We sell learning toys under our own brand and have them built by contract makers. For the next school year we need a talking floor robot that children from five years program with keys on its head, and that then drives the route over our printed board.

1. The board has squares of 150 mm. The robot moves one square a step and makes quarter turns on the spot without leaving its square. After ten steps it must still stand inside its square. With fresh cells a step takes 2 s at most.
2. Keys: forward, back, left, right, confirm, cancel and one for an action. They must not stick out of the head.
3. It speaks clearly across a table, and its two eyes light up.
4. Children can pose its two arms by hand. Each hand takes our 10 g card props, by a folded foot that measures 8 × 13 mm when pressed together and goes in 2.5 mm.
5. At most 110 mm wide, 105 mm deep and 140 mm high, and 360 g with cells.
6. Power: 4.5 V from AA cells (IEC R6). A cell put in backwards must do no harm. The compartment opens only with a tool, and its fixings cannot be lost.
7. Rough handling: a 90 N pull upward on the head, a 50 N thumb on the middle of the chest, 30 N on a hand, sideways or down, and a fall of 0.5 m. Children will also push it along and force its wheels.
8. Indoor use on card, tables and hard floors. EN 71-1 and EN 62115 apply.
9. We may move production between makers, so the main units must be testable before final assembly.
10. 100,000 a year. It is a middle-priced toy, and cost counts in every piece.

---

**Turning inside one square**

1. **Axle in the middle, one driven wheel a side.** A box of 110 × 105 mm has a diagonal of 152 mm and could not turn in a 150 mm square, so the corners must be drawn in. The fingertips reach furthest, about 62 mm from the centre, which leaves 13 mm to the edge. An axle 25 mm further back, with one support in front, loses: the hands would then swing at about 82 mm.

2. **Counted steps, not timed ones.** Cells that sag from 4.5 to 3.3 V slow a motor by about a quarter, so a timed step would end some 40 mm short. Four vanes on each motor pinion pass a light gate instead. With a 124:1 reduction they give 497 counts a wheel turn, or 0.23 mm of travel each.

3. **Two steel balls, 28 mm before and behind the axle.** Pushed up into their cups, they clear the floor by 0.15 mm in front and 0.25 mm behind, before the tyres' stretch adds to it. The tyres therefore keep their load. The price is that the robot nods by about a degree.

**Motors and cells between two wheels**

4. **Cells lie flat under the motors.** Three AA cells weigh 69 g of about 300 g. In a pack on the back, some 42 mm higher, they would raise the centre of mass by 10 mm. Under the motors they fit between the wheels, and the door is in the floor.

5. **Two equal drives, one turned half round.** A size 130 motor is 27.3 mm long, and two will not fit end to end in the 36.6 mm between the gear cases. One therefore lies before the axle and one behind it, 2.9 mm apart. One set of moulds serves both sides, and each drive is a closed unit that can be run on a bench.

6. **Four spur stages of module 0.5:** 10:36, 12:36, 12:36 and 12:46. Three stages would need 5:1 each, so wheels of 50 teeth. Their case would reach down to 18 mm above the floor, and the top of the battery bay is at 21.3 mm.
   - Speed: 7,500 / 124 = 60 rpm. On 36 mm tyres that is 113 mm/s.
   - Torque: 0.5 mN m × 124 × 0.6 = 37 N mm a wheel.
   - Need: a tyre skids at 0.30 kg × 9.81 / 2 × 0.65 × 18 mm = 17 N mm, so under its own weight it cannot use more.

7. **A slip clutch in the last gear.** A child who leans on the robot with 20 N and pushes it puts about 10 N × 0.65 × 18 mm = 120 N mm into each wheel. The clutch is set to slip at 80 N mm. The last pair of teeth then carries 80 / 11.5 = 7 N, about 20 MPa at the root. The clutch's scatter, 50 to 120 N mm, is an estimate; at 120 the teeth bear 10 N and about 30 MPa.

8. **The wheel's bearing sits inside the wheel.** The wheel is dished, so the axle's 4 mm barrel runs in a 6 mm long bearing almost under the tyre's middle. The floor's load hardly bends the axle. It goes through the gear lid and the lid's two feet into the base.

**A body that closes round neck and arms**

9. **Torso split through the shoulder axis.** The shoulders would not leave a mould in one piece. The same joint lets the two shells close round the neck and both arm stubs, so neither head nor arms need fasteners there.

10. **Neck with two hooks.** Under 90 N each hook, 12 mm wide and 2 mm thick, takes 45 N at 1.4 mm: 63 N mm / 8 mm³ = 8 MPa. Pulled over the neck, the front two head screws take 34 N each; 4 mm of thread in ABS bears about π × 2.6 × 4 × 20 MPa = 650 N. The weak spot is the head's floor round the neck, which has windows over the hooks so that the mould can form them.

11. **Arms on friction, with stops.** A squeezed rubber ring holds the pose; a motor would add cost for a movement that the child makes. The swing is 12° down and 20° up.
    - 30 N sideways at the hand bends the stub's 9.6 mm waist with about 1 N m, or 14 MPa before the waist's sharp corners, which can double or treble it.
    - 30 N down gives 970 N mm, which a lug takes at 6.4 mm: about 150 N on 5.5 mm², or 28 MPa. This and the waist's corners are the arm's tightest places.

**Keys, eyes and voice**

12. **One silicone mat under seven keys.** Seven separate switches would mean 700,000 more soldered parts a year. The mat's domes return the keys, and its carbon pills close the contacts. The keys stand in a sunk panel and stay below the head's outline.

13. **Eyes:** two green lamps, each in its own light well, behind a green diffuser and a slotted black visor.

14. **Voice:** a 28 mm, 8 ohm speaker behind a rosette in the chest. Eight slots round the emblem open only about 52 mm², which may muffle it; if so, they must be widened.

**Power that a child cannot get wrong**

15. Lips in the bay let a plus cap through to its contact but stop the flat end of a reversed cell 0.7 mm short. Conical springs press with 5.4 to 7.3 N on cells of 49.2 to 50.5 mm, the longest cell getting the most. The door has two hooks and two M2 screws that keeper washers hold in it.

16. Battery, motor and speaker leads have plugs of different series, so none of these three kinds fits another's socket; the two motors share one type. Seven wires run through the hollow neck. The power switch in the head only grounds a control line, so a broken wire stops the robot.

**Making, at 100,000 a year**

- Shells, arms, keys, wheels: injection-moulded ABS, shell walls about 2 mm, with draft. The visor is HIPS, the diffuser green SAN.
- Gear cases, pinions, compound gears, clutches: moulded acetal. Output gears: PA6, an unlike partner for acetal teeth.
- Tyres: moulded TPE. Key mat: pressed silicone.
- Axles and gear pins: cold-headed steel, knurled where they are pressed in.
- Battery contacts: stamped stainless spring steel, nickel-plated.
- Bought: motors, speaker, switch, light gates, balls, rings, springs, connectors, screws.

**Assembly and service**

1. Build and run each drive; press its wheel on last.
2. Fit contacts, door nuts, balls and caps in the base, then both drives and the main board.
3. Build the face on its bezel and the keys in the crown; close the head and glue on the ears.
4. Lay chest, speaker, arms and head in the front shell; screw on the back shell, then the backpack.
5. Plug in the leads, lower the torso, and drive four screws from below.
6. Fit cells and door, and drive a test square.

For repair, the same four screws free the torso, and the leads unplug.

**Check against the brief**

- Turning in a square: met, about 125 mm of 150, while it stands within 12 mm of the square's middle. Step time: met, 1.3 s of 2 s, which leaves 0.7 s for starting and stopping. Ten-step route: open. Tyres 0.1 mm apart in diameter, usual for mouldings, carry it 43 mm aside in 1.5 m, and only 26 mm are free. Each robot's counts must be trimmed wheel by wheel, or it must sense the board; then to be tested.
- Keys: met, all seven, the rear ones about 0.3 mm under the head's outline. Eyes: met, a lamp in each. Clear speech: to be tested.
- Arms: posable; the ring's friction and the card foot's grip are to be tested. The pocket is 8.8 × 14.6 mm and 2.7 mm deep.
- Size: met, 97 × 91 × 125 mm of 110 × 105 × 140. Mass: met, about 300 g of 360.
- Supply, reversed cells and door: met.
- 90 N on the head: hooks hold, 8 MPa against about 40 for ABS, and so do the screws; the head's floor is to be tested. 50 N on the chest: about 16 MPa in the rosette and, as it is glued in from behind, 50 N / 165 mm² = 0.3 MPa of pull on its cement, estimates to be tested. 30 N on a hand: the stub's waist needs rounded corners; then it and the stop are to be tested.
- Forced wheels: the clutch answers them; its scatter is to be tested. Fall: a buttress backs each motor; to be tested.
- EN 71-1 and EN 62115: to be tested. Card, tables and hard floors: not shown; grip, and edges against the 0.9 mm under the ball caps, are to be tested.
- Units testable alone: met for drives, head and main board.
- Volume: every process suits it. Cost: not costed; every piece must be before release.

design.py (build123d, millimetres) builds the pieces and their assembly, and ends with product, the parts list, where each made piece names the folder of its shop programs. Its other words: bodies: what moves as one, the first standing still; joins: how the copies of a body hold; joints: a tree, each at 0 in the pose drawn; holds_by: the pair that keeps a setting, or hand, or load; stops: copies that meet at the end of a range; couples: gears, screws, belts and cables; rolls: how it runs on the floor; cables: drawn only; order: each copy with the way it comes from, and how far; show: about six seconds of the product at work; along: threaded on before the wire is fixed; bends: pressed aside as the other moves; yearly: how many are made in a year; spec: the ratings, loads, sizes and flows of such a product; drives: what moves each axis; tools: tool points with their payload. Part 1 of 3:

FILE: design.py
"""Super DOC, a talking floor robot that children program with the keys on its head. It looks toward -y; the origin lies on the floor between the wheels."""

from functools import cache
from math import acos, cos, hypot, pi, radians, sin, sqrt, tan

from build123d import *


WALL = 2  # of all shells
DRAFT = 1
FINE_DRAFT = 0.7  # on ribs, bosses and bores
SHUT_OFF = 4  # on the edges of windows, where the halves of a mould shut on each other
GATE_ROOM = 0.5  # for the vestige of a gate, where another piece lies close
COVE, ROOT = 0.7, 0.4  # radii of the inside corners between walls, and at the roots of ribs and bosses
SPLIT = -2  # y of a joint in the torso, whose shoulders would not leave a mould in one piece

# Trunk, from the base's floor to the neck: z, front, back, half width, fullness in front and behind
FLOOR = 3.4
TRUNK = [(FLOOR, -28.4, 35.5, 34.6, 3.6, 2.5), (7, -31.2, 38.2, 36.6, 2.8, 2.5), (11, -33.4, 39.6, 38.4, 2.4, 2.5), (16, -35.4, 40.4, 39.8, 2.4, 2.5),
         (22, -36.7, 40.7, 40.6, 2.4, 2.5), (28, -37.1, 40.4, 40.8, 2.4, 2.5), (34, -36.1, 39, 40.5, 2.45, 2.47), (40, -33.6, 36.2, 39.5, 2.55, 2.45),
         (46, -31, 32.8, 37.6, 2.65, 2.36), (52, -28.5, 29.3, 35, 2.7, 2.18), (60, -25.5, 24.7, 31.8, 2.7, 2.1), (68, -22.9, 20.3, 29.1, 2.6, 2.15), (80, -18.9, 14.2, 26.1, 2.5, 2.3)]
BORDER, BORDER_WIDTH = 0.9, 2  # the raised edge round the humps and along the hem
HEM = [(0, 26.6), (5, 26.3), (9, 24.8), (12, 20.6), (14.3, 16.3), (17, 14.8), (22, 15.6), (27, 17.2), (30.4, 19.6), (32.2, 25), (34, 30)]  # its upper edge: x, z
BELT_Z, BELT_WIDTH, BELT_TILT, BELT_RISE = 52.3, 4.4, 5, 0.6
COLLAR_RIBS = [(75.4, 13), (73.4, 9.5)]  # z, length

# Wheel pod, one row a meridian: its widest point x, y, z; where it meets the sole x, y; fullness above and below
POD_TOP, POD_SOLE = (35, SPLIT, 46.8), 2.4
POD = [(22, -2, 20, 26, -2, 2, 2.6), (26.5, -14, 19, 28, -10, 2, 2.6), (32.4, -24, 18.6, 31, -16, 2, 2.7), (35.6, -29.8, 19.8, 33.8, -18.8, 2, 2.8), (39.6, -30.6, 22.6, 36.6, -19.2, 2, 2.8),
       (43.4, -26.6, 26, 39, -17.2, 2, 3), (46.2, -19.8, 29, 40.6, -13.4, 2, 3.2), (47.9, -11, 30.6, 41.2, -8, 2, 3.3), (48.4, -2, 30.6, 41.4, -2, 2, 3.3), (47.6, 7.5, 29, 41, 4, 1.8, 3.4),
       (45.6, 17, 25.8, 40, 9.5, 1.6, 3.5), (42.2, 26, 22.4, 38, 14, 1.5, 3.5), (37, 33, 19.4, 34.8, 17, 1.45, 3.4),
       (30.5, 36.2, 17.4, 31, 18, 1.5, 3.2), (24, 29, 17, 27.5, 15.5, 1.6, 3), (21, 14, 18.5, 25.6, 8, 1.9, 2.7)]
POD_GROOVES = [(21.8, 40.4, 44.8), (17.4, 39, 44.8), (12, 38.2, 44.4)]  # z, from x, to x
NOSES = [(-25.7, 10), (31.3, 10)]  # bumpers over the two balls: centre y, half length
NOSE_WIDTH = 23.6

# Seam between base and torso, seen from the front (x, z) and from the side (y, z)
SEAM_FRONT = [(-8, 11.3), (0, 10.9), (8, 11.3), (20, 13.7), (26, 15.7), (33, 18.7), (40, 23.3), (44, 28), (48, 35), (60, 50)]
SEAM_ARCH, ARCH_R = 14.5, 11
SEAM_SIDE = [(-52, 17), (-31, 24), (-24.8, 26.9), (-16, 29.8), (-4, 30.8), (5, 29.4), (15, 26.3), (25.5, 22.4), (33.3, 19.1), (41, 15.4), (56, 11)]

# Shoulders and chest
SHOULDER = (SPLIT, 65.4)
SHOULDER_FACE, SHOULDER_R, BAND_RISE = 36.2, 11.7, 0.45
CHEST_TILT, CHEST_CENTRE = 22, (0, -30.1, 51)
CHEST = Plane(origin=CHEST_CENTRE, x_dir=(1, 0, 0), z_dir=(0, -cos(radians(CHEST_TILT)), sin(radians(CHEST_TILT))))
RING_IN, RING_OUT, RING_DEPTH = 14.1, 17.5, 1.9

# Head, from face to nape: y, half width, bottom, widest line, top, fullness above and below
HEAD = [(-36, 35.5, 82.6, 97, 122.5, 2.1, 3), (-32, 37.4, 80.4, 97, 123.6, 2.1, 3), (-28, 39.1, 79.1, 96.6, 124.5, 2.1, 3),
        (-23.5, 40.7, 78.2, 96, 125, 2.1, 2.9), (-20, 41.6, 77.7, 95.2, 124.3, 2.05, 2.9),
        (-16, 42.3, 77.3, 93.8, 120.9, 2.15, 2.9), (-12, 42.8, 77, 92.8, 118.3, 2.3, 2.9), (-5, 43.2, 76.5, 91.7, 115.7, 2.55, 2.9),
        (3, 42.7, 76.2, 90.5, 112.7, 2.85, 2.78), (11, 41, 75.9, 89.6, 109.3, 3.05, 2.58),
        (18, 38, 75.8, 89.1, 106.1, 3.1, 2.42), (24, 33.4, 77, 88.9, 103.5, 3.1, 2.35), (28, 28, 78.6, 88.8, 102.9, 3, 2.32), (31, 21.5, 81.2, 88.8, 102.3, 2.8, 2.3),
        (32.7, 14.5, 83.6, 88.8, 99.6, 2.5, 2.2), (33.5, 7.5, 86, 88.8, 94, 2.2, 2.1)]
BROW = [(-29, 128), (-24.8, 119.7), (-23, 112), (-21.8, 104), (-21.3, 98.5)]  # seam between bezel and head top: y, z
CHIN = (-20.9, 55)  # toward which a seam between bezel and head bottom runs
CROWN_SEAM = [(-20, 95.8), (-17, 94.1), (-11.4, 92.7), (0, 90.9), (10, 89.7), (22, 89), (34, 88.8), (45, 88.8)]  # between head top and bottom
VISOR_R, VISOR_CENTRE, VISOR_WALL = 85, (0, 50.7, 92.5), 1.6
LEDGE = VISOR_WALL + 1.5  # depth of the back of the visor's seat
LENS_BACK = VISOR_WALL + 1.2
VISOR_GATE = (7, 0.7)  # a notch behind its lower edge, in which its gate is sunk: width, and the lip before it
WINDOW = (37.6, 84.7, 96.6, 120.5, 2.1, 3.1)  # half width, bottom, widest line, top, fullness above and below
EYE_X, EYE_Z, EYE_SIZE, EYE_SLOTS, EYE_PITCH = 17.7, 99.2, (13.8, 16.2), 8, 1.96
EYE_SLOT = 1.1  # leaves bars that the melt fills

# Ear: its outline in y and z, and its back in x and z
EAR, EAR_R, EAR_FACE, EAR_GROOVES = (-1, 91.5), 10.4, 46.2, 28
EAR_FIN = [(7.9, 98.4), (6, 102.8), (5.5, 107.4), (5.3, 111.6), (4.5, 113.4), (2.9, 113.7), (0.9, 112.5), (-1.7, 109.2), (-4.3, 105.6), (-7.3, 102.2), (-9.9, 97.8)]
EAR_BACK = [(76, 39.4, 1.5), (81, 42, 1.5), (84.5, 43.25, 1.5), (91.5, 44, 1.5), (97, 43.4, 1.5), (101, 42.1, 1.6),
            (105, 39.8, 2.1), (109, 38, 2.7), (114, 37.4, 2.6), (118, 37.3, 2.2)]  # z, x, thickness
EAR_STEP, EAR_STEP_DEPTH = [(-3.6, 104.7), (-0.8, 108.6), (1.5, 111.8), (2.9, 114.4)], 0.9  # a rebate along the fin's leading edge: y, z
EAR_DISH = (7.7, 0.2)  # the sunk ring that holds the grooves: radius, depth
EAR_RIB = ((36.5, 38.8), (1.2, 2.8), (107.9, 111))  # on the fin's back: x, y, z
EAR_TAB = (3.5, 90.6, 92.4)  # half width, bottom, top
EAR_POCKET = (2.2, 1.9)  # over the tab, and it hides the head top's gate: half width, height

# Arm, from knuckles to shoulder: y, bottom, top, outer face x
ARM_FACE, ARM_BALL, ARM_FULL = 36.5, (8.8, 6.6), 2.45
ARM = [(-44.2, 54, 61.5, 39.5), (-43.6, 51, 64.6, 42.2), (-42, 49, 66.8, 44.3), (-39, 47.6, 68.4, 45.7), (-34, 46.8, 69.1, 46.4), (-29, 47.4, 68.1, 46.3), (-24, 49.2, 67.1, 45.7),
       (-17, 52, 68, 44.3), (-10, 54.6, 70, 42.8), (-5, 57, 71.4, 41.8), (-1, 60, 71, 40.5)]
FINGERS = [(64.2, -43.6, 2.2, 41.2), (59.7, -44.6, 2.4, 43), (55.2, -44.2, 2.2, 42.6), (51.2, -42.9, 1.9, 41.6)]  # z, y, radius, x of the tip
BADGE, BADGE_R = (-24.6, 58.2), 6.4
ARM_LINES = [((-42.4, -72), (-42.4, 72)), ((-38.7, -78), (-38.7, 78)), ((-38.1, 17), (-31.4, 17)), ((-32.6, 27), (-32.6, 40)), ((-30.8, 24), (-30.8, 78)),
             *[((y, 50), (y, 78)) for y in (-27, -25.8, -24.6, -23.4)]]  # engraved, from and to: y, turn
ARM_STUD = (-35.2, 33)

# Backpack, as rings that wrap the back: height over it, half width, bottom, top, fullness, how far the ring follows the back's curve
PACK_LIP = [(-14, 27, 30.6, 73.6, 3.4, 0), (2, 26.5, 31, 73.2, 3.4, 1), (2.9, 25.6, 31.9, 72.3, 3.4, 1), (3.1, 20, 37, 67, 3.4, 1), (2, 12, 43, 57, 3, 0)]
PACK_BAG = [(-9, 24.4, 32.8, 71.8, 3.4, 0), (-3, 24, 33.2, 71.4, 3.4, 0.6), (2, 23.6, 33.8, 70.8, 3.4, 1), (5.5, 23.1, 36, 70, 3.5, 1), (8.5, 22.2, 40.2, 69.2, 3.5, 1),
            (10.3, 19.6, 44.2, 66.8, 3.4, 1), (11.2, 13, 48.2, 62.8, 2.9, 0.9), (11.4, 5, 53, 58.6, 2, 0)]
PACK_PLATE = [(12, 32.2), (23, 33.6), (30.5, 37.5), (32.4, 41.5), (29.9, 51.6), (27.4, 51.8), (26.4, 57.2), (28.6, 57.4), (25.4, 63), (21, 66.5)]  # the harness plate under it: x, z
PACK_EDGE = [(20.2, 76), (15.7, 70.6), (13.8, 66.5), (13.9, 58), (16.8, 57.3), (20.8, 52), (18.6, 51.5), (25, 41.2), (29.4, 37.2), (35, 33), (38.6, 29)]  # its front edge: y, z
PACK_FLAP, PACK_SEAT = 1, 26.8  # y of the pad that it is screwed to
BUCKLE_Z = 60.4
PACK_PEGS = [(-12, 42), (12, 42)]  # x, z

# Screws for plastics: size, length, pilot hole, clearance hole, boss
BIG, SMALL = (2.6, 8, 2.05, 2.9, 5.2), (2.2, 6.5, 1.7, 2.5, 4.4)
WELL, WELL_WALL, WELL_FLOOR = 5.3, 1.2, 2  # the pockets that their heads sit in
BASE_SCREWS, BASE_SCREW_Z = [(37.5, -23.4), (-37.5, -23.4), (21.7, 28.7), (-21.7, 28.7)], 24
TORSO_SCREWS, TORSO_SCREW_Y = [(14, 67), (-14, 67), (22, 56.6), (-22, 56.6)], -9  # under the backpack
HEAD_SCREWS = [(33, 17, 89), (-33, 17, 89), (21, -8.5, 99), (-21, -8.5, 99)]
GUIDES = [(-9, 45.8), (3, 45.7)]  # ribs of the base that locate the torso: y, outer x
LAP = 1.2  # height of the lip in a seam

# Bay for three AA cells (IEC R6, 14.5 x 50.5)
CELL_PITCH, CELL_Z, CELL_LENGTH = 14.9, 12.75, 50.3
BAY, BAY_LEDGE, BAY_ROOF, BAY_WALL, BAY_SIDE = (26.8, 22.4), 5.4, 20.1, 1.2, 1.5  # half length and half width
BAY_LIP = 25.4  # x of the lips that hold the contacts; a plus cap of 1 reaches 0.7 past them, a reversed cell stops on them
CONTACT_T, CONTACT_WIDTH, CONTACT_Z, CONTACT_X, BARB = 0.3, 12, (5.6, 19.2), BAY[0] - 0.02, 0.22
TAB_WIDTH, TAB_TOP, TAB_HOLE = 3, 23.1, (22.05, 1.1)  # the hole's z and diameter
DIMPLE = (3, 0.35)  # across its top, high
PLUS_X = CONTACT_X - CONTACT_T - DIMPLE[1]
SPRING_D, SPRING_WIRE, SPRING_FREE, SPRING_RATE = (9, 4.6), 0.6, 7, 1.5  # cells of 49.2 to 50.5 get 5.4 to 7.3 N, and the longest pushes back 1 to come out
SPRING_FITTED = CONTACT_X - CONTACT_T + PLUS_X - CELL_LENGTH
DOOR_HOOKS, HOOK_WIDTH, DOOR_SCREWS = (-14, 14), 8, [(13, 27.8), (-13, 27.8)]
DOOR_RIBS = [(-CELL_PITCH / 2, 9), (CELL_PITCH / 2, 9), (21.3, 7.9)]  # y, top
DOOR_HEAD, DOOR_TAB, NUT_Z, NUT_COVER, NUT_COVER_D = 5.2, 6.5, 8.6, (10.3, 12.9), 5.6  # heights of the screw's seat, the tab's top, the nut and its cover
BALL, BALLS, BALL_PLAY = 5, [(-28, 0), (28, 0.1)], 0.25  # y, and how far it clears the floor; the fitted tyres add 0.1 under load
BALL_RISE = 0.15  # a ball rises so far before it bears in its cup, so that the tyres always keep their load
BALL_CAP, BALL_CAP_D = (0.9, 6.2), 7.6

# Wheel drive, seen along its axle with y and z of the robot
WHEEL_R, TYRE_X, RIM_R, TREAD, STRETCH = 18, (33.5, 39.5), 15.6, 72, 0.3
TYRE_MIDDLE, LUGS, LUG_SIZE = sum(TYRE_X) / 2, 5, (0.6, 3, 1.4)  # height, width, length
AXLE, AXLE_D, AXLE_X, AXLE_PLAY = (0, WHEEL_R), 3, (28.2, 43.1), 0.15
BARREL_D, BARREL_X = 4, (33, 39.2)  # the axle's thick part runs in the lid, under the tyre's middle; clutch and wheel stop on its shoulders
WEB, WEB_T = [(4.2, BARREL_X[1]), (12.6, TYRE_X[1] - 1.4)], 1.4  # the wheel is dished over that bearing: radius, x of the inner face
WHEEL_SLOT = (0.9, 14.2)  # room beside the tyre, half length
MODULE, SHIFT, BACKLASH = 0.5, 0.3, 0.15
PINION_TEETH, BIG_TEETH, SMALL_TEETH, OUTPUT_TEETH = 10, 36, 12, 46
GEAR_Z = WHEEL_R + MODULE * (SMALL_TEETH + OUTPUT_TEETH) / 2
PINS = [(0, GEAR_Z), (MODULE * (BIG_TEETH + SMALL_TEETH) / 2, GEAR_Z)]
MOTOR = (-MODULE * (PINION_TEETH + BIG_TEETH) / 2, GEAR_Z)
MOTOR_D, MOTOR_FLATS, MOTOR_BOSS, MOTOR_CAN, MOTOR_LENGTH, MOTOR_SHAFT = 20.1, 15.1, 6.15, 25, 27.3, 9.4  # a size 130 motor
MOTOR_EDGE = 0.8  # radius at the closed end of its drawn can
SOCKET_DEPTH, SOCKET_PLAY, SOCKET_RIBS = 12, 0.12, (28, 152, 208, 332)  # four crush ribs grip its can
LATCH, LATCH_WINDOW, LATCH_CATCH = (9.8, 1.45), 5, 0.6  # two latches snap behind it: width, height over its flats
MOTOR_TORQUE, MOTOR_RPM, EFFICIENCY = 0.0005, 7500, 0.6
RATIO = BIG_TEETH / PINION_TEETH * (BIG_TEETH / SMALL_TEETH) ** 2 * OUTPUT_TEETH / SMALL_TEETH  # 124 to 1
CASE_BACK, CASE_FLOOR, CASE_RIM, CASE_WALL, DRUM = 18.3, 19.9, 29.3, 1.2, 32.1
CHAMBER_R, DRUM_R = 9.7, 12.25
GEAR_X, GEAR_WIDTH, GEAR_LENGTH, OUTPUT_X = (21.9, 24.3, 26.9), 2, 4.8, 29.5
GEAR_RECESS = (3.9, 7, 0.7)  # in the large wheel's back, and the gate stands in it: inner and outer radius, depth
PIN_D, PIN_X, PIN_ROOF = 2, (19.2, 32.8), (31.9, 32.9)  # the lid over the pins clears the tyre by 0.6
PINION_X, DISC_X, DISC_R, VANES = 21, 24.7, 6, 4
CLUTCH_R, CLUTCH_NOTCHES, CLUTCH_HUB = 8.8, 12, 5.4
CLUTCH_ARM, CLUTCH_BAR, NOSE_TURN = (7.5, 1.3), 4, 75  # an arm's radius and thickness
DETENT, RAMP = 0.4, 28  # the noses ride out at 0.08 N m, 0.05 to 0.12 over the tolerances; the tyre skids at 0.017
OUTPUT_WIDTH, OUTPUT_WEB = 2.4, 0.9
OUTPUT_GATE, GATE_TRACK = CLUTCH_R + 1, (2.6, 0.4)  # radius of its gate; the vestige runs in a groove of the case: width, depth
CASE_SCREWS = [(-20.3, 30.5), (20.6, 24), (6, 44.6)]
FEET, FOOT_X, FOOT_D, FOOT_BLOCK = (-17.5, 17.5), 30.3, 4, 4.2  # the lid stands in two sockets of the base, before and behind the wheel
FOOT_Z = (5.6, 7.3, 8.7, 14.4)  # seat of the screw's head, sole, shoulder, top
MOUNT, LUG = (14.3, 18, 27), 2  # the post under the case's lug: x, y, z
GATE_BOARD, GATE_Z = (-18.9, -6.1, 20.1, 29.1), 41.3  # y and x of its edges
GATE_LEDGE, GATE_SILL = 1.4, 20.9  # it stands in a groove round a window of the case: the groove's depth at the sill, and x of the sill

# Boards, speaker and keys
MAIN_BOARD, MAIN_Z, MAIN_T = (17.8, -18, 27), 43.6, 1.6  # half width, front, back
# Battery, motors and speaker each have a series of their own, so that none of their leads fits another's socket: x, y, turn, poles, series
SOCKETS = {"battery": (12.7, 20.2, 90, 2, "EH"), "left motor": (-8.6, -12, 0, 2, "PH"), "right motor": (9.6, 12.4, 90, 2, "PH"), "left gate": (11.4, -12, 0, 3, "PH"),
           "right gate": (-14, 15.6, 90, 3, "PH"), "speaker": (1, -12, 0, 2, "ZH"), "head": (0, 23.4, 0, 7, "PH")}
JST_PINS = {"PH": (2, 0.5, 0.75), "EH": (2.5, 0.64, 1), "ZH": (1.5, 0.45, 0.73)}  # pitch, pin, hole
JST_BODIES = {"PH": (1.95, 1.7, 2.8, 6, 8), "EH": (2.5, 1.6, 2.2, 6, 8.1), "ZH": (1.5, 1.3, 2.2, 4.5, 5.6)}  # reach past the end pins, behind and before them; height without and with the plug
PITCH = JST_PINS["PH"][0]
GATE_SLACK = 10  # in the leads of the light gates, so that their plugs can be lifted onto the headers
SPEAKER_D, SPEAKER_DEPTH, ROSETTE_R, ROSETTE_T, EMBLEM_R, EMBLEM_RISE = 28, 5.2, 16, 1.4, 9.5, 2.4
CLAMP_X, CLAMP_Y, CLAMP_Z = 19.6, -19.3, 49.4
CLAMP_SPRING = 0.3  # the clamp's bar bows so far on the speaker's magnet
NECK, NECK_DECK = (9, 6), (72.6, 75.2)  # half sizes of the head's spigot; the torso's shelf that it hooks under
STUB_D, STUB_BORE, STUB_END, STUB_RIB = 11.2, 6.2, 28, (28.4, 31.4)
RING_D, RING_CORD, RING_GROOVE = 9, 1.5, (29.6, 31.6)  # an O-ring, squeezed 18%
JOURNAL_D, JOURNAL_X = 9.6, 34  # the waist of the stub, which turns in the shoulder's wall
ARM_RANGE, STOPS, STOP_LUG = (-12, 20), (-2.7, 3.9), (3.3, 7.8)  # heights of the two stops over the axis at the end of their notch; root and reach of the lug
STOP_NOTCH = STOP_LUG[1] + 0.4
ARM_RIBS = [((-8, 65.3), (-26.5, 61.2)), ((-4.5, 61), (-26.5, 54.8))]  # from and to: y, z
PALM, PALM_SIZE, PALM_FACE = (-34.4, 58.1), (12.6, 18.4), 33.5
PALM_PEGS = [(-34.4, 53.6), (-34.4, 62.6)]
PANEL_CENTRE, PANEL_SIZE, PANEL_SLOPE = (0, 7, 108.4), (38, 34), 0.41  # the sunk floor that the keys stand in
KEYS = {"forward": (0, -4.6, -90), "back": (0, 18.6, 90), "left": (12.2, 7, 0), "right": (-12.2, 7, 180), "confirm": (0, 7, None), "action": (12.2, 18.6, None), "cancel": (-12.2, 18.6, None)}
KEY_FLANGE, KEY_PLAY, KEY_DRAFT, SLEEVE = (97.9, 99), 0.2, 0.6, 1  # each key slides in a sleeve that reaches from the panel down to its flange
KEY_RIB = (1.2, 2.7)  # clocks a round key: width, height
KEY_RISE, KEY_TRAVEL, DOME_TOP = 1.4, 1.3, 96.2  # the pill lands half way, and the rest squeezes the rubber over it
MAT_T, MAT_PRELOAD = 1, 0.15
PILL_D, PILL_T, PILL_GAP = 2.5, 0.5, 0.8
KEY_BOARD, KEY_BOARD_Z, THIN_BOARD = (16.8, -12.6, 29.4), 91, 1.2  # half width, front, back
KEY_POSTS = [(11, -3.5), (-11, -3.5), (11.5, 26), (-11.5, 26)]
KNOB_Z, KNOB_D, NAPE, SWITCH_Y, SWITCH_THROW = 88.8, 7.4, 34.1, 26.4, 2
BAFFLE = [(10, 80.4), (10, 86), (14, 88.6), (27, 88.6), (38.3, 94), (38.3, 99.4), (27, 109.8), (12, 109.8), (6, 118.4)]  # half of its outline: x, z
BAFFLE_Y, VISOR_BOSSES, EYE_BOARD = (-18.5, -17), (-5, 5), (44, 10)
MAIN_HOLES = [(14.3, 5.2), (-14.3, -5.2)]
HEAD_WIRES, GATE_WIRES = [(k * PITCH, -10.2) for k in range(-3, 4)], [(-3.2, 4.1), (-0.6, 4.1), (2, 4.1)]  # solder holes
EYE_SOCKET = (-12.2, -10.3, 0, 2, "PH")  # under the key board
EYE_PADS, SWITCH_PINS = [(-15, -2.6), (-12.6, -2.6)], [(k * PITCH, SWITCH_Y) for k in (-1, 0, 1)]
SWITCH_LUGS, LUG_HOLE = [(-4.1, SWITCH_Y), (4.1, SWITCH_Y)], 1.3
GATE_PINS = [(x, y) for x in (-2.27, 2.27) for y in (-1, 1)]
LED_PINS = [(x + side * 1.27, 0) for x in (-EYE_X, EYE_X) for side in (-1, 1)]
GATE_X = DISC_X + 0.5
BOARD_CORNER = 1
HALF_TURNS = [Rot(0, 0, 0), Rot(0, 0, 180)]  # left side, right side
MIN, MID, MAX = Align.MIN, Align.CENTER, Align.MAX
UP = (MID, MID, MIN)


def along(rows, at):
    """The row at `at` in the first column, on curves that pass through the rows and never overshoot them."""
    k = max(0, min(len(rows) - 2, sum(r[0] <= at for r in rows) - 1))
    rate = lambda i: [(v - u) / (rows[i + 1][0] - rows[i][0]) for u, v in zip(rows[i], rows[i + 1])]
    slope = lambda i: [2 * p * q / (p + q) if p * q > 0 else 0 for p, q in zip(rate(max(i - 1, 0)), rate(min(i, len(rows) - 2)))]
    h = rows[k + 1][0] - rows[k][0]
    t = (at - rows[k][0]) / h
    return [(1 + 2 * t) * (1 - t) ** 2 * a + t * (1 - t) ** 2 * h * p + t * t * (3 - 2 * t) * b + t * t * (t - 1) * h * q for a, b, p, q in zip(rows[k], rows[k + 1], slope(k), slope(k + 1))]


def spaced(rows, count, columns):
    """So many rows at even steps, measured over the given columns."""
    run = [0]
    for a, b in zip(rows, rows[1:]):
        run.append(run[-1] + max(hypot(b[0] - a[0], b[c] - a[c]) for c in columns))
    return [along([(s, *r) for s, r in zip(run, rows)], run[-1] * k / (count - 1))[1:] for k in range(count)]


def turns(count, first=pi / 2):
    return [first + 2 * pi * k / count for k in range(count)]


def oval(turn, above, below=None):
    """A point of the unit outline; a fullness of 2 is an ellipse, 4 nearly square."""
    n = above if sin(turn) >= 0 or below is None else below
    r = (abs(cos(turn)) ** n + abs(sin(turn)) ** n) ** (-1 / n)
    return r * cos(turn), r * sin(turn)


def arch(turn, half, bottom, mid, top, above, below):
    """x and z of an outline that is widest at mid."""
    u, v = oval(turn, above, below)
    return half * u, mid + v * (top - mid if v > 0 else mid - bottom)


def skin(rings, grow=0, ends=None, ruled=False):
    """A solid lofted through rings of points, grown by so much along its normals; ends is the way that its two flat ends face."""
    rings = [[Vector(p) for p in ring] for ring in rings]
    last, count = len(rings) - 1, len(rings[0])
    if grow:
        normals = [[(ring[(j + 1) % count] - ring[j - 1]).cross(rings[min(i + 1, last)][j] - rings[max(i - 1, 0)][j]).normalized() for j in range(count)] for i, ring in enumerate(rings)]
        middle = rings[last // 2]
        way = grow if sum(n.dot(p - middle[j - count // 2]) for j, (p, n) in enumerate(zip(middle, normals[last // 2]))) > 0 else -grow
        rings = [[p + n * way for p, n in zip(ring, ns)] for ring, ns in zip(rings, normals)]
        for i in (0, last):
            level = sum(p.dot(Vector(ends)) for p in rings[i]) / count
            rings[i] = [p + Vector(ends) * (level - p.dot(Vector(ends))) for p in rings[i]]
    if ruled:
        hoops = [Edge.make_spline(ring + ring[:1], parameters=list(range(count + 1))) for ring in rings]
        sides, rims = [Face.make_surface_from_curves(a, b) for a, b in zip(hoops, hoops[1:])], [hoops[0], hoops[-1]]
    else:
        sides = [Face.make_surface_from_array_of_points([ring + ring[:1] for ring in rings], tol=0.01, min_deg=3)]
        rims = [edge for edge in sides[0].edges() if (edge @ 0 - edge @ 1).length < 1e-5]
    return Solid(Shell(sides + [Face(Wire([rim])) for rim in rims]))


def refined(ring):
    """The closed ring with a point between each two, on a smooth curve."""
    return [p for k in range(len(ring)) for p in (ring[k], (ring[k] + ring[k + 1 - len(ring)]) * (9 / 16) - (ring[k - 1] + ring[k + 2 - len(ring)]) / 16)]


def round_trip(points, count):
    """So many points at even steps on a closed curve through the given ones."""
    curve = Edge.make_spline([Vector(p) for p in points], periodic=True)
    return [curve @ (k / count) for k in range(count)]


def trunk_row(z, grow=0):
    row, low, high = (along(TRUNK, z + step) for step in (0, -1, 1))
    front, back, half = (row[c] + way * grow * hypot(1, (high[c] - low[c]) / 2) for c, way in ((1, -1), (2, 1), (3, 1)))
    return front, back, half, row[4], row[5]


def trunk_point(z, turn, grow=0):
    front, back, half, full_front, full_back = trunk_row(z, grow)
    return (*arch(turn, half, front, SPLIT, back, full_back, full_front), z)


def trunk_y(x, z, side, grow=0):
    """Where the trunk's front (-1) or back (1) lies at x and z."""
    front, back, half, full_front, full_back = trunk_row(z, grow)
    end, n = (back, full_back) if side > 0 else (front, full_front)
    return SPLIT + (end - SPLIT) * (1 - abs(x / half) ** n) ** (1 / n)


@cache
def trunk(grow=0):
    low, high = FLOOR - grow, TRUNK[-1][0] - grow
    return skin([[trunk_point(low + (high - low) * k / 19, t, grow) for t in turns(48)] for k in range(20)])


@cache
def pod(side, grow=0):
    rings = []
    for step in (-90, -82, -74, -65, -56, -46, -35, -24, -12, 0, 10, 20, 30, 40, 50, 60, 70, 79):
        points = []
        for k, (x, y, z, sole_x, sole_y, above, below) in enumerate(POD):
            way = (Vector(POD[k + 1 - len(POD)][:2]) - Vector(POD[k - 1][:2])).normalized() * grow
            x, y = x + way.Y, y - way.X
            to_x, to_y, to_z = (*POD_TOP[:2], POD_TOP[2] + grow) if step > 0 else (sole_x + way.Y / 4, sole_y - way.X / 4, POD_SOLE - grow)
            out, up = oval(radians(step), above, below)
            out *= 1 + 0.07 * min(up, 0)
            points.append(Vector(side * (to_x + (x - to_x) * out), to_y + (y - to_y) * out, to_z - 0.2 if step == 79 else z + (to_z - z) * abs(up)))
        rings.append(refined(refined(points)))
    return skin(rings)


def head_rings(count=40):
    return [[(x, row[0], z) for x, z in (arch(t, *row[1:]) for t in turns(count, -pi / 2))] for row in spaced(HEAD, 34, (1, 4))]


@cache
def head(grow=0):
    return skin(head_rings(), grow, (0, 1, 0))


def visor_y(x, z, grow=0):
    return VISOR_CENTRE[1] - sqrt((VISOR_R + grow) ** 2 - x * x - (z - VISOR_CENTRE[2]) ** 2)


def window(turn, grow=0):
    half, bottom, mid, top, above, below = WINDOW
    return arch(turn, half + grow, bottom - grow, mid, top + grow, above, below)


@cache
def face():
    """The front of the head, which rolls over a round lip into the window."""
    meridians = []
    for t in turns(72, -pi / 2):
        side = lambda y: Vector((p := arch(t, *along(HEAD, y)[1:]))[0], y, p[1])
        on_ball = lambda grow, rise: Vector((p := window(t, grow))[0], visor_y(*p, rise), p[1])
        crest = on_ball(1.2, 0.9)
        corner, start = side(crest.Y + 0.2), crest.Y + 3
        points = [side(-19 + (start + 19) * k / 6) for k in range(6)]
        points += [side(start) * (1 - k) ** 2 + corner * 2 * k * (1 - k) + crest * k * k for k in (0, 0.2, 0.4, 0.6, 0.8, 1)]
        meridians.append(points + [on_ball(grow, rise) for grow, rise in ((0.4, 0.7), (-0.4, 0.25), (-1.2, -0.3), (-2, -0.9))])
    lip = Face.make_surface_from_array_of_points([[*ring, ring[0]] for ring in zip(*meridians)], tol=0.03, min_deg=3)
    mouth, back = sorted((edge for edge in lip.edges() if (edge @ 0 - edge @ 1).length < 1e-5), key=lambda edge: edge.length)
    plug = mouth.transform_geometry(Matrix([[0.5, 0, 0, 0], [0, 1e-9, 0, -37], [0, 0, 0.5, 51]]))
    return Solid(Shell([lip, Face(Wire([back])), Face.make_surface_from_curves(mouth, plug), Face(Wire([plug]))]))


@cache
def forearm(side, grow=0):
    rings = []
    for y, bottom, top, out in spaced(ARM, 22, (1, 2, 3)):
        y = ARM[0][0] - grow + (y - ARM[0][0]) * (1 + grow / (ARM[-1][0] - ARM[0][0]))
        rings.append([(side * (ARM_FACE - 1 + (out + grow - ARM_FACE + 1) * u), y, (top + bottom) / 2 + ((top - bottom) / 2 + grow) * v)
                      for u, v in (oval(t, ARM_FULL) for t in turns(24, pi))])
    return skin(rings)


def pack_y(x, z, wrap=1):
    return 24.6 - 0.53 * (z - 60) - wrap * x * x / 95


def pack_rings(rows, grow=0):
    rings = []
    for rise, half, bottom, top, full, wrap in rows:
        points = [(u, (top + bottom) / 2 + ((top - bottom) / 2 + grow) * v) for u, v in (oval(t, full) for t in turns(40, -pi / 2))]
        points = [(u * (half + grow) * (1 + (60 - z) / 250), z) for u, z in points]
        rings.append([(x, pack_y(x, z, wrap) + rise + grow * 1.13, z) for x, z in points])
    return rings


def seam_z(x, y):
    front, side = along(SEAM_FRONT, abs(x))[1], along(SEAM_SIDE, y)[1]
    return (front + side - hypot(front - side, 1.2)) / 2


@cache
def below_seam(drop=0):
    """All that lies on the base's side of the seam."""
    top = Face.make_surface_from_array_of_points([[(x, y, seam_z(x, y) - drop) for x in range(-60, 61, 4)] for y in range(-52, 57, 4)], tol=0.05, min_deg=3)
    with BuildPart() as zone:
        add(Solid.extrude(top, (0, 0, -60)))
        if not drop:
            with Locations((0, 0, SEAM_ARCH - ARCH_R)):
                Cylinder(ARCH_R, 100, rotation=(90, 0, 0))
    return zone.part


def hem_band(side):
    """What the raised border covers on the front (-1) or back (1), with a bevelled upper edge."""
    edge = [(-x, z) for x, z in HEM[:0:-1]] + HEM
    wires = []
    for depth, inset, y in ((-0.3, 0, SPLIT + side * 12), (-0.3, 0, None), (BORDER + 0.3, 1.4, None), (BORDER + 0.3, 1.4, side * 48)):
        points = []
        for k, (x, z) in enumerate(edge):
            (x0, z0), (x1, z1) = edge[max(k - 1, 0)], edge[min(k + 1, len(edge) - 1)]
            run = hypot(x1 - x0, z1 - z0)
            x, z = x + inset * (z1 - z0) / run, z - inset * (x1 - x0) / run
            points.append(Vector(x, trunk_y(x, z, side, depth) if y is None else y, z))
        feet = [points[-1], Vector(37, points[-1].Y, 4), Vector(-37, points[0].Y, 4), points[0]]
        wires.append(Wire([Edge.make_spline(points, parameters=list(range(len(points)))), *(Edge.make_line(a, b) for a, b in zip(feet, feet[1:]))]))
    return Solid.make_loft(wires, True)


def belt(grow=0):
    rings = []
    for up, rise in ((-0.5, -0.4), (-0.36, BELT_RISE), (0.36, BELT_RISE), (0.5, -0.4)):
        rings.append([])
        for t in turns(32):
            level = z = BELT_Z + up * (BELT_WIDTH + 2 * grow)
            for _ in range(8):
                x, y, _ = trunk_point(z, t, rise + grow)
                z = level + y * tan(radians(BELT_TILT))
            rings[-1].append((x, y, z))
    return skin(rings, ruled=True)


@cache
def shoulders(grow=0):
    r, face_x = SHOULDER_R + grow, SHOULDER_FACE + grow
    with BuildPart() as barrel:
        with BuildSketch(Plane.XY.offset(SHOULDER[1])):
            with BuildLine():
                Polyline((22, SPLIT + r + 0.2), (22, SPLIT), (face_x, SPLIT), (face_x - 0.15, SPLIT + r - 2.8 - grow / 2))
                Spline((face_x - 0.15, SPLIT + r - 2.8 - grow / 2), (face_x - 3, SPLIT + r - 0.5), tangents=((-0.2, 1), (-1, 0.12)))
                Line((face_x - 3, SPLIT + r - 0.5), (22, SPLIT + r + 0.2))
            make_face()
        revolve(axis=Axis((0, *SHOULDER), (1, 0, 0)))
        mirror(about=Plane.YZ)
    return barrel.part


def shoulder_bands():
    """The raised rings round the shoulders, as cones that the border's surface trims."""
    with BuildPart() as cones:
        with Locations(Plane.YZ.offset(20).shift_origin((20, *SHOULDER))):
            Cone(SHOULDER_R + 2.7, SHOULDER_R + 0.3, 17, align=UP)
        mirror(about=Plane.YZ)
    return cones.part


@cache
def hull():
    """The outside that base and torso share."""
    with BuildPart() as border:
        add([hem_band(-1), hem_band(1), pod(1, BORDER_WIDTH), pod(-1, BORDER_WIDTH)])
        add(below_seam(1.7), mode=Mode.SUBTRACT)
        add(trunk(BORDER), mode=Mode.INTERSECT)
    with BuildPart() as whole:
        add(trunk())
        add(border.part)
        add([pod(1), pod(-1)])
        add([nose(*row) for row in NOSES])
    return whole.part


def facing(at, way, x_dir=None):
    return Location(Plane(origin=at, z_dir=way, x_dir=x_dir))


def post(tip, root, d, draft=FINE_DRAFT):
    """A round boss or core pin, d across at its tip and thicker toward its root."""
    way = Vector(root) - Vector(tip)
    seat = Plane(origin=tip, z_dir=way)
    return Solid.make_cone(d / 2, d / 2 + way.length * tan(radians(draft)), way.length, seat) if draft else Solid.make_cylinder(d / 2, way.length, seat)


def at_level(edges, level, axis=Axis.Z):
    """Those of the edges that lie flat at this level."""
    return ShapeList(edge for edge in edges if all(abs((edge @ t).dot(axis.direction) - level) < 0.001 for t in (0, 0.5, 1)))


def footed(tip, root, d, draft=FINE_DRAFT):
    """A boss that flares into the wall at its root."""
    way = Vector(root) - Vector(tip)
    seat, r = Plane(origin=tip, z_dir=way), d / 2 + way.length * tan(radians(draft))
    with BuildPart() as boss:
        with BuildSketch(Plane(origin=tip, x_dir=seat.x_dir, z_dir=-seat.y_dir)) as section:
            Polygon((0, 0), (d / 2, 0), (r, way.length), (r + ROOT + 0.05, way.length), (r + ROOT + 0.05, way.length + 0.3), (0, way.length + 0.3), align=None)
            fillet(section.vertices().sort_by_distance((r, way.length))[0], ROOT)
        revolve(axis=Axis(tip, way))
    return boss.part


def pilot(mouth, bottom, screw):
    """The drafted hole in which a screw forms its thread."""
    return post(bottom, mouth, screw[2] + 0.08 - 2 * (Vector(bottom) - Vector(mouth)).length * tan(radians(FINE_DRAFT)))


def lead_in(mouth, way, d):
    """The chamfer at the mouth of a hole that runs along `way`."""
    return post(Vector(mouth) + Vector(way) * 0.5, Vector(mouth) - Vector(way) * 0.1, d - 0.1, 35)


def slab(x, y, z, tip=None, draft=FINE_DRAFT):
    """A block between the given limits; with tip ("+Z", "-Y", ...) it is a rib that has this size at that end and grows toward its root."""
    x, y, z = sorted(x), sorted(y), sorted(z)
    if tip is None:
        return Solid.make_box(x[1] - x[0], y[1] - y[0], z[1] - z[0], Plane(origin=(x[0], y[0], z[0])))
    k = "XYZ".index(tip[1])
    levels, u, v = ((x, y, z)[(k + i) % 3] for i in range(3))
    wires = []
    for level, more in zip(levels[:: 1 if tip[0] == "-" else -1], (0, (levels[1] - levels[0]) * tan(radians(draft)))):
        corners = [(level, u[0] - more, v[0] - more), (level, u[1] + more, v[0] - more), (level, u[1] + more, v[1] + more), (level, u[0] - more, v[1] + more)]
        wires.append(Wire.make_polygon([c[-k:] + c[:-k] for c in corners]))
    faces = [Face(wire) for wire in wires] + [Face(Wire.make_polygon([a @ 0, a @ 1, b @ 1, b @ 0])) for a, b in zip(*(wire.edges() for wire in wires))]
    return Solid(Shell(faces))


def bead(start, end, r):
    """A rod with ball ends, for ribs, grooves and knuckles."""
    way = Vector(end) - Vector(start)
    with BuildPart() as rod:
        with BuildSketch(Plane(origin=start, x_dir=way, z_dir=way.cross(Vector(0.1, 0.2, 1)))):
            with Locations((way.length / 2, 0)):
                SlotCenterToCenter(way.length, 2 * r)
            split(bisect_by=Plane.XZ)
        revolve(axis=Axis(start, way))
    return rod.part


def ball(grow=0):
    """The visor's sphere, with its poles and seam out of the way."""
    return Solid.make_sphere(VISOR_R + grow, Plane(origin=VISOR_CENTRE, x_dir=(0, 1, 0), z_dir=(0, 0, 1)))


@cache
def room(grow=-WALL):
    """The inside that base and torso share."""
    with BuildPart() as inside:
        add(trunk(grow))
        add([pod(1, grow), pod(-1, grow)])
    return inside.part


def nose(y, half, grow=0):
    rows = ((FLOOR + 0.1, -1), (FLOOR + 0.5, -0.3), (FLOOR + 1.4, 0), (17, 0.25)) if not grow else ((FLOOR - grow - 0.1, grow), (17, grow + 0.25))
    return skin([[(u * (NOSE_WIDTH / 2 + out), y + v * (half + out), z) for u, v in (oval(t, 2.1) for t in turns(24, pi / 2 if y < 0 else -pi / 2))] for z, out in rows], ruled=True)


def pod_grooves(side):
    """Three grooves round the front corner of a pod."""
    grooves = []
    for z, start, end in POD_GROOVES:
        hits = [min(pod(1).find_intersection_points(Axis((x, -60, z), (0, 1, 0))), key=lambda hit: hit[0].Y) for x in (start, (start + end) / 2, end)]
        path = Edge.make_three_point_arc(*(Vector(side * (p.X + n.X * 0.55), p.Y + n.Y * 0.55, z) for p, n in hits))
        with BuildPart() as groove:
            with BuildSketch(Plane(origin=path @ 0, z_dir=path % 0, x_dir=(path % 0).cross(Vector(0, 0, 1)) * side)):
                Circle(1.05)
            sweep(path=path)
        grooves.append(groove.part)
    return grooves


def hook_pockets():
    return [slab((at - HOOK_WIDTH / 2 - 0.3, at + HOOK_WIDTH / 2 + 0.3), (-BAY[1] - 1.9, 1 - BAY[1]), (0, 7.5), "+Z") for at in DOOR_HOOKS]


def foot_places():
    return [(end * FOOT_X, end * y) for end in (1, -1) for y in FEET]


def wheel_slots(grow=0):
    room, half = WHEEL_SLOT[0] + grow, WHEEL_SLOT[1] + grow
    return [slab((end * (TYRE_X[0] - room), end * (TYRE_X[1] + room)), (-half, half), (1, 5.6), "+Z") for end in (1, -1)]


def bay_hollows():
    """What is formed from below: cell room, contact slots, door seat, screw wells, and the cores of the tall posts."""
    x, y = BAY
    half = CONTACT_WIDTH / 2
    with BuildPart() as hollow:
        add(slab((-BAY_LIP, BAY_LIP), (-y, y), (0, BAY_ROOF), "+Z", 0.55))
        with BuildSketch(Plane.YZ):  # ridges between the cells
            with Locations((-CELL_PITCH / 2, BAY_ROOF + 0.1), (CELL_PITCH / 2, BAY_ROOF + 0.1)):
                Polygon((-1.5, 0), (-0.5, -3.4), (0.5, -3.4), (1.5, 0), align=None)
        extrude(amount=10, both=True, mode=Mode.SUBTRACT)
        fillet(at_level(hollow.edges(), BAY_ROOF) + hollow.edges().group_by(Axis.Z)[1], COVE)
        for end in (1, -1):
            for low, high in ((-CELL_PITCH, -CELL_PITCH), (0, CELL_PITCH)):
                with BuildPart() as recess:
                    add(slab((end * 20, end * x), (end * (low - half + 1.1), end * (high + half - 1.1)), (0, BAY_ROOF), "+Z", 0.55))
                    fillet(at_level(recess.edges(), BAY_ROOF), COVE)
                add(slab((end * (x - CONTACT_T - 0.1), end * x), (end * (low - half - 0.1), end * (high + half + 0.1)), (0, BAY_ROOF), "+Z", 0.55).split(Plane.XY.offset(CONTACT_Z[1] + 0.1), Keep.BOTTOM))
            add(slab((end * (x - 1), end * x), (-end * (CELL_PITCH - 1.7), -end * (CELL_PITCH + 1.7)), (15, BAY_ROOF + 2)))
        add(slab((-x - 0.3, x + 0.3), (-y - 0.6, y + 0.6), (0, BAY_LEDGE)))
        add(hook_pockets())
        with BuildSketch(Plane.XY.offset(DOOR_TAB)):
            with Locations(*[(at[0], at[1] - 4) for at in DOOR_SCREWS]):
                SlotCenterToCenter(8, 7.4, rotation=90)
        extrude(amount=-DOOR_TAB, taper=-DRAFT)
        add([post((*at, DOOR_TAB + 0.7), (*at, 6), 4.6) for at in DOOR_SCREWS])
        add([post((*at, 33), (*at, 19), 2.8) for at in MAIN_HOLES])
        add([post((*at, BASE_SCREW_Z - WELL_FLOOR), (*at, 0), WELL) for at in BASE_SCREWS])
        add([post((*at, FOOT_Z[0]), (*at, 0), SMALL[4] + 0.1) for at in foot_places()])
    return hollow.part


def drive_seats():
    """What stands on the bay's roof for the left drive."""
    roof, (x, y, z) = BAY_ROOF + BAY_WALL, MOUNT
    behind, top = CASE_BACK - MOTOR_LENGTH - 0.2, GEAR_Z - 1.6
    with BuildPart() as seats:
        add(post(MOUNT, (x, y, roof - 1), BIG[4]))
        add(slab((x - 5.6, x + 3.4), (y - 0.65, y + 0.65), (roof - 1, z - 0.4), "+Z"))
        add(slab((11.5, 12.7), (MOTOR[0] - 4, MOTOR[0] + 4), (roof - 1, GEAR_Z - MOTOR_FLATS / 2 - LATCH[1] - 0.3), "+Z"))  # under the motor's socket
        with BuildPart():  # a buttress behind the motor's rear bearing, under its shaft
            add(slab((behind - 1.6, behind), (MOTOR[0] - 2.4, MOTOR[0] + 2.6), (roof - 1, top), "+Z"))
            add([slab((behind - 7.4, behind - 1), (at - 0.6, at + 0.6), (roof - 1, top), "+Z") for at in (MOTOR[0] - 1.6, MOTOR[0] + 1.4)])
            split(bisect_by=Plane(origin=(behind - 2, 0, top - 0.1), z_dir=(-1.4, 0, 1)), keep=Keep.BOTTOM)
            split(bisect_by=Plane(origin=(behind - 0.6, 0, top), z_dir=(1.4, 0, 1)), keep=Keep.BOTTOM)
    return seats.part

def ball_socket(y, lift):
    """A groove for the cap, round a pillar whose cupped end the ball bears on."""
    r, top, cup = BALL_CAP_D / 2, BALL_CAP[1], BALL + BALL_RISE
    with BuildPart() as socket:
        with BuildSketch(Plane.XZ.offset(-y)):
            with Locations((0, lift)):
                Polygon((0, 0), (r + 0.4, 0), (r + 0.4, FLOOR - 0.2), (r + 0.07, FLOOR + 0.5), (r + 0.04, top), (2.2, top), (2.1, cup - 0.6), (0, cup - 0.6), align=None)
                with Locations((0, cup - BALL / 2 - BALL_PLAY)):
                    Circle(BALL / 2 + BALL_PLAY)
            split(bisect_by=Plane.YZ)
        revolve(axis=Axis((0, y, 0), (0, 0, 1)))
    return socket.part


def make_base():
    x, y = BAY
    roof = BAY_ROOF + BAY_WALL
    with BuildPart() as inside:
        add(room())
        add([nose(*row, -WALL) for row in NOSES])
    with BuildPart() as base:
        add(hull())
        add(below_seam(), mode=Mode.INTERSECT)
        add(inside.part, mode=Mode.SUBTRACT)
        add(pod_grooves(1) + pod_grooves(-1), mode=Mode.SUBTRACT)
        with BuildPart() as fittings:  # bay, wells and posts
            add(slab((-x - 1.15, x + 1.15), (-y - BAY_SIDE, y + BAY_SIDE), (FLOOR + 0.6, roof), "+Z", 0.55))
            fillet(fittings.edges() - fittings.edges().group_by(Axis.Z)[0], COVE + BAY_WALL)
            with BuildPart():
                add([post((*at, BASE_SCREW_Z), (*at, POD_SOLE), WELL + 2 * WELL_WALL) for at in BASE_SCREWS])
                for end in (1, -1):
                    for at, reach in GUIDES:
                        add(slab((end * (reach - 2), end * 50), (at - 0.65, at + 0.65), (POD_SOLE, seam_z(reach, at) + 1.8), "+Z", 0.55))
                        add(slab((end * reach, end * 52), (at - 2, at + 2), (seam_z(48, at) - 0.4, 40)), mode=Mode.SUBTRACT)
                add(room(-WALL / 2 + 0.2), mode=Mode.INTERSECT)
            add([slab((at[0] - 0.6, at[0] + 0.6), (y, at[1]), (FLOOR + 1, roof - 1), "+Z") for at in BASE_SCREWS[2:]])
            for at in DOOR_SCREWS:
                add([post((*at, NUT_COVER[1]), (*at, FLOOR + 1), NUT_COVER_D + 2.4), post((*at, NUT_Z - 0.4), (*at, FLOOR + 1), 9.8)])
                add(slab((at[0] - 4.8, at[0] + 4.8), (y, at[1]), (FLOOR + 1, 8), "+Z"))
            add([turn * drive_seats() for turn in HALF_TURNS])
            add([footed((*at, MAIN_Z), (*at, roof), BIG[4]) for at in MAIN_HOLES])
            add([post((*at, FOOT_Z[2] - 0.2), (*at, FLOOR + 0.4), FOOT_D + 2.5) for at in foot_places()])
            add([post((0, at, BALL_CAP[1] + 1.5 + lift), (0, at, 4.5), BALL_CAP_D + 2.5) for at, lift in BALLS])
        add(bay_hollows(), mode=Mode.SUBTRACT)
        add(wheel_slots() + [ball_socket(*row) for row in BALLS], mode=Mode.SUBTRACT)
        for px, py in foot_places():  # sockets of the drives' feet
            room_x, room_y = FOOT_BLOCK / 2 + 0.1, FOOT_BLOCK / 2 + 0.3
            add(slab((px - room_x, px + room_y) if px > 0 else (px - room_y, px + room_x), (py - room_y, py + room_y), (FOOT_Z[2] - 0.2, 16), "-Z"), mode=Mode.SUBTRACT)
            add([post((px, py, FOOT_Z[1]), (px, py, FOOT_Z[2]), FOOT_D + 0.1), lead_in((px, py, FOOT_Z[2] - 0.2), (0, 0, -1), FOOT_D - 0.2)], mode=Mode.SUBTRACT)
        holes = [post((*at, 20), (*at, 30), BIG[3], 0) for at in BASE_SCREWS] + [post((*at, 6), (*at, 12), 2.3, 0) for at in DOOR_SCREWS]
        holes += [post((*at, FOOT_Z[0] - 1), (*at, FOOT_Z[2]), SMALL[3], 0) for at in foot_places()]
        holes += [pilot((*at, MAIN_Z + 0.1), (*at, MAIN_Z - 7.2), BIG) for at in MAIN_HOLES]
        holes += [turn * pilot((*MOUNT[:2], MOUNT[2] + 0.1), (*MOUNT[:2], roof + 0.2), SMALL) for turn in HALF_TURNS]
        add(holes, mode=Mode.SUBTRACT)
        with BuildSketch(Plane.XY.offset(NUT_Z)):  # seats of two M2 nuts, ISO 4032
            with Locations(*DOOR_SCREWS):
                RegularPolygon(2.06, 6, major_radius=False)
        extrude(amount=3, mode=Mode.SUBTRACT)
        add([post((*at, NUT_COVER[0]), (*at, NUT_COVER[1] + 1), NUT_COVER_D + 0.08) for at in DOOR_SCREWS], mode=Mode.SUBTRACT)
    return base.part


def make_ball_cap():
    """The boss under a bumper. It is cemented in from below and only keeps the ball from dropping out: the floor's load goes into the base."""
    (low, top), r, room = BALL_CAP, BALL_CAP_D / 2, BALL / 2 + BALL_PLAY
    with BuildPart() as cap:
        with BuildSketch(Plane.XZ) as section:
            Polygon((2.32, low), (r, low), (r, FLOOR), (r - 0.03, top - 0.3), (r - 0.25, top), (room + 0.05, top), (room, 1.85), (2.32, low + 0.2), align=None)
            fillet(section.vertices().group_by(Axis.Y)[0].sort_by(Axis.X)[-1], 0.8)
        revolve(axis=Axis.Z)
    return cap.part


def make_nut_cover():  # cemented over a nut of the battery door, with room for the screw's tip
    r, high = NUT_COVER_D / 2, NUT_COVER[1] - NUT_COVER[0]
    with BuildPart() as cover:
        with BuildSketch(Plane.XZ):
            Polygon((1.3, 0), (r - 0.3, 0), (r, 0.3), (r + 0.03, high), (0, high), (0, high - 1.1), (1.27, high - 1.1), align=None)
        revolve(axis=Axis.Z)
    return cover.part


def make_door():
    x, y = BAY
    with BuildPart() as door:
        with BuildSketch(Plane.XY.offset(FLOOR)):
            RectangleRounded(2 * x + 0.2, 2 * y + 0.8, 0.6)
        extrude(amount=BAY_LEDGE - FLOOR)
        add([slab((0.7 - BAY_LIP, BAY_LIP - 0.7), (at - 0.6, at + 0.6), (FLOOR + 1, top), "+Z") for at, top in DOOR_RIBS])
        with BuildSketch(Plane.XY.offset(FLOOR)):
            with Locations(*[(at[0], at[1] - 2.8) for at in DOOR_SCREWS]):
                SlotCenterToCenter(5.6, 7, rotation=90)
            with Locations((0, DOOR_RIBS[-1][0])):
                Rectangle(2 * x, 10, align=(MID, MAX), mode=Mode.SUBTRACT)
        extrude(amount=DOOR_TAB - FLOOR, taper=DRAFT)
        for at in DOOR_HOOKS:
            with BuildSketch(Plane.YZ.offset(at - HOOK_WIDTH / 2)):
                with Locations((-y, 0)):
                    Polygon((0.6, FLOOR), (0.5, 7.1), (-2.6, 7.1), (-3.4, 6.5), (-3.4, 5.55), (-1.5, 5.55), (-1.5, FLOOR), align=None)
            extrude(amount=HOOK_WIDTH, dir=(1, 0, 0))
        add([post((*at, DOOR_HEAD), (*at, FLOOR), 4.4) for at in DOOR_SCREWS], mode=Mode.SUBTRACT)
        add([post((*at, FLOOR), (*at, 7), 2.2, 0) for at in DOOR_SCREWS], mode=Mode.SUBTRACT)
    return door.part


def contact_outline(cells):
    """The flat of a contact for one cell (with a solder tab) or two: x across, y the height in the bay."""
    half, (low, high) = CONTACT_WIDTH / 2 + (cells - 1) * CELL_PITCH / 2, CONTACT_Z
    right = [(half, low), (half, high - 3.2), (half + BARB, high - 3), (half, high - 1.6), (half, high)]
    if cells == 1:
        right += [(TAB_WIDTH / 2, high), (TAB_WIDTH / 2, TAB_TOP)]
    return right + [(-x, y) for x, y in right[::-1]]


def dimple_places(cells):
    return [((k - (cells - 1) / 2) * CELL_PITCH, CELL_Z) for k in range(cells)]


def make_contact(cells):  # a dimple meets a cell's plus cap, or centres the spring for its minus end
    r, high = DIMPLE[0] / 2, DIMPLE[1]
    with BuildPart() as contact:
        with BuildSketch():
            Polygon(*contact_outline(cells), align=None)
            if cells == 1:
                with Locations((0, TAB_HOLE[0])):
                    Circle(TAB_HOLE[1] / 2, mode=Mode.SUBTRACT)
        extrude(amount=CONTACT_T)
        for level, mode in ((CONTACT_T, Mode.ADD), (0, Mode.SUBTRACT)):
            with Locations(*[(*at, level) for at in dimple_places(cells)]):
                Cone(r + high, r, high, align=UP, mode=mode)
    return contact.part


def make_cell_spring():
    base, tip = (d / 2 for d in SPRING_D)
    with BuildPart() as spring:
        with BuildSketch(Plane.XZ):
            Polygon((base, 0), (base, SPRING_WIRE), (tip, SPRING_FITTED), (tip - SPRING_WIRE, SPRING_FITTED), (tip - SPRING_WIRE, SPRING_FITTED - SPRING_WIRE), (base - SPRING_WIRE, 0), align=None)
        revolve(axis=Axis.Z)
    return spring.part


def chest_ring():
    with BuildPart() as ring:
        with BuildSketch(Plane(origin=CHEST_CENTRE, x_dir=(1, 0, 0), z_dir=-CHEST.y_dir)):
            with BuildLine():
                crest = Spline((RING_OUT + 1.1, -4.4), (RING_OUT, -1.2), (RING_OUT - 1.6, 0), (RING_IN + 0.6, -0.55), (RING_IN, -RING_DEPTH - 0.01))
                Polyline(crest @ 1, (RING_IN, -4.4), crest @ 0)
            make_face()
        revolve(axis=Axis(CHEST_CENTRE, CHEST.z_dir))
    return ring.part


def chest_opening():
    """The ring's mouth, and behind it the rosette's seat with its key."""
    with BuildPart() as opening:
        with BuildSketch(CHEST.offset(-RING_DEPTH)):
            Circle(ROSETTE_R + 0.6)
            with Locations((0, ROSETTE_R + 1.2)):
                Rectangle(1.8, 3.6, mode=Mode.SUBTRACT)
        extrude(amount=6, dir=(0, 1, 0))
        with BuildSketch(CHEST.offset(-RING_DEPTH)):
            Circle(RING_IN + 0.15)
        with BuildSketch(Plane(Pos(0, -6, 0) * CHEST.offset(-RING_DEPTH).location)):
            Circle(RING_IN + 0.5)
        loft()
    return opening.part


@cache
def torso_outside():
    with BuildPart() as bands:
        add(shoulder_bands())
        add(trunk(BAND_RISE), mode=Mode.INTERSECT)
    with BuildPart() as torso:
        add(hull())
        add(below_seam(), mode=Mode.SUBTRACT)
        add(belt())
        add(bands.part)
        add(shoulders())
        add([bead((-length / 2, trunk_y(length / 3, z, -1) + 0.25, z), (length / 2, trunk_y(length / 3, z, -1) + 0.25, z), 0.75) for z, length in COLLAR_RIBS])
        add(head(0.1), mode=Mode.SUBTRACT)
    return torso.part


@cache
def torso_inside(grow=-WALL):
    with BuildPart() as inside:
        add(room(grow))
        add(shoulders(grow))
    return inside.part


def lap(grow, height):
    """The lip between the torso's shells, as a solid slice."""
    with BuildPart() as lip:
        add(slab((-60, 60), (SPLIT - 1, SPLIT + height), (31.6, 58)))
        add(room(grow), mode=Mode.INTERSECT)
    return lip.part


def torso_fittings(side):
    """Bosses, shelf and bearings of the front (-1) or back (1) shell."""
    far, tip = SPLIT + side * 45, "+Y" if side < 0 else "-Y"
    with BuildPart() as fittings:
        for x, y in BASE_SCREWS:
            if (y - SPLIT) * side > 0:
                add(slab((x - BIG[4] / 2, x + BIG[4] / 2), (y - side * BIG[4] / 2, y + side * 10), (BASE_SCREW_Z + 0.1, BASE_SCREW_Z + 8), tip))
        for x, z in TORSO_SCREWS:
            add(post((x, TORSO_SCREW_Y, z), (x, far, z), BIG[4]) if side < 0 else post((x, TORSO_SCREW_Y - 1, z), (x, far, z), WELL + 2 * WELL_WALL - 0.1, DRAFT))
        add(slab((-21, 21), (SPLIT, SPLIT + side * 22), (NECK_DECK[0] + 0.15, NECK_DECK[1] - 0.15), tip))
        add(slab((-NECK[0] - 0.2, NECK[0] + 0.2), (SPLIT - side, SPLIT + side * (NECK[1] + 0.2)), (NECK_DECK[0] - 0.5, 80), "-Y" if side < 0 else "+Y"), mode=Mode.SUBTRACT)
        for end in (1, -1):
            add(slab([end * x for x in STUB_RIB], (SPLIT, SPLIT + side * 14), (SHOULDER[1] - STUB_D / 2 - 2.2, SHOULDER[1] + 11), tip))
            if side < 0:
                add(post((end * CLAMP_X, CLAMP_Y, CLAMP_Z), (end * CLAMP_X, far, CLAMP_Z), SMALL[4]))
        if side > 0:
            add(post((0, PACK_SEAT - 7.5, BUCKLE_Z), (0, far, BUCKLE_Z), BIG[4]))
        add(torso_inside(-WALL / 2 + 0.2), mode=Mode.INTERSECT)
    return fittings.part


def arm_stops(grow=0):
    """The notches in which the arms' lugs swing."""
    ends = [SHOULDER[1] + height + way * (0.01 + grow) for height, way in zip(STOPS, (-1, 1))]
    return [slab((end * 33, end * 38), (SPLIT - STOP_NOTCH - grow, SPLIT + grow), ends, "-Y", SHUT_OFF) for end in (1, -1)]
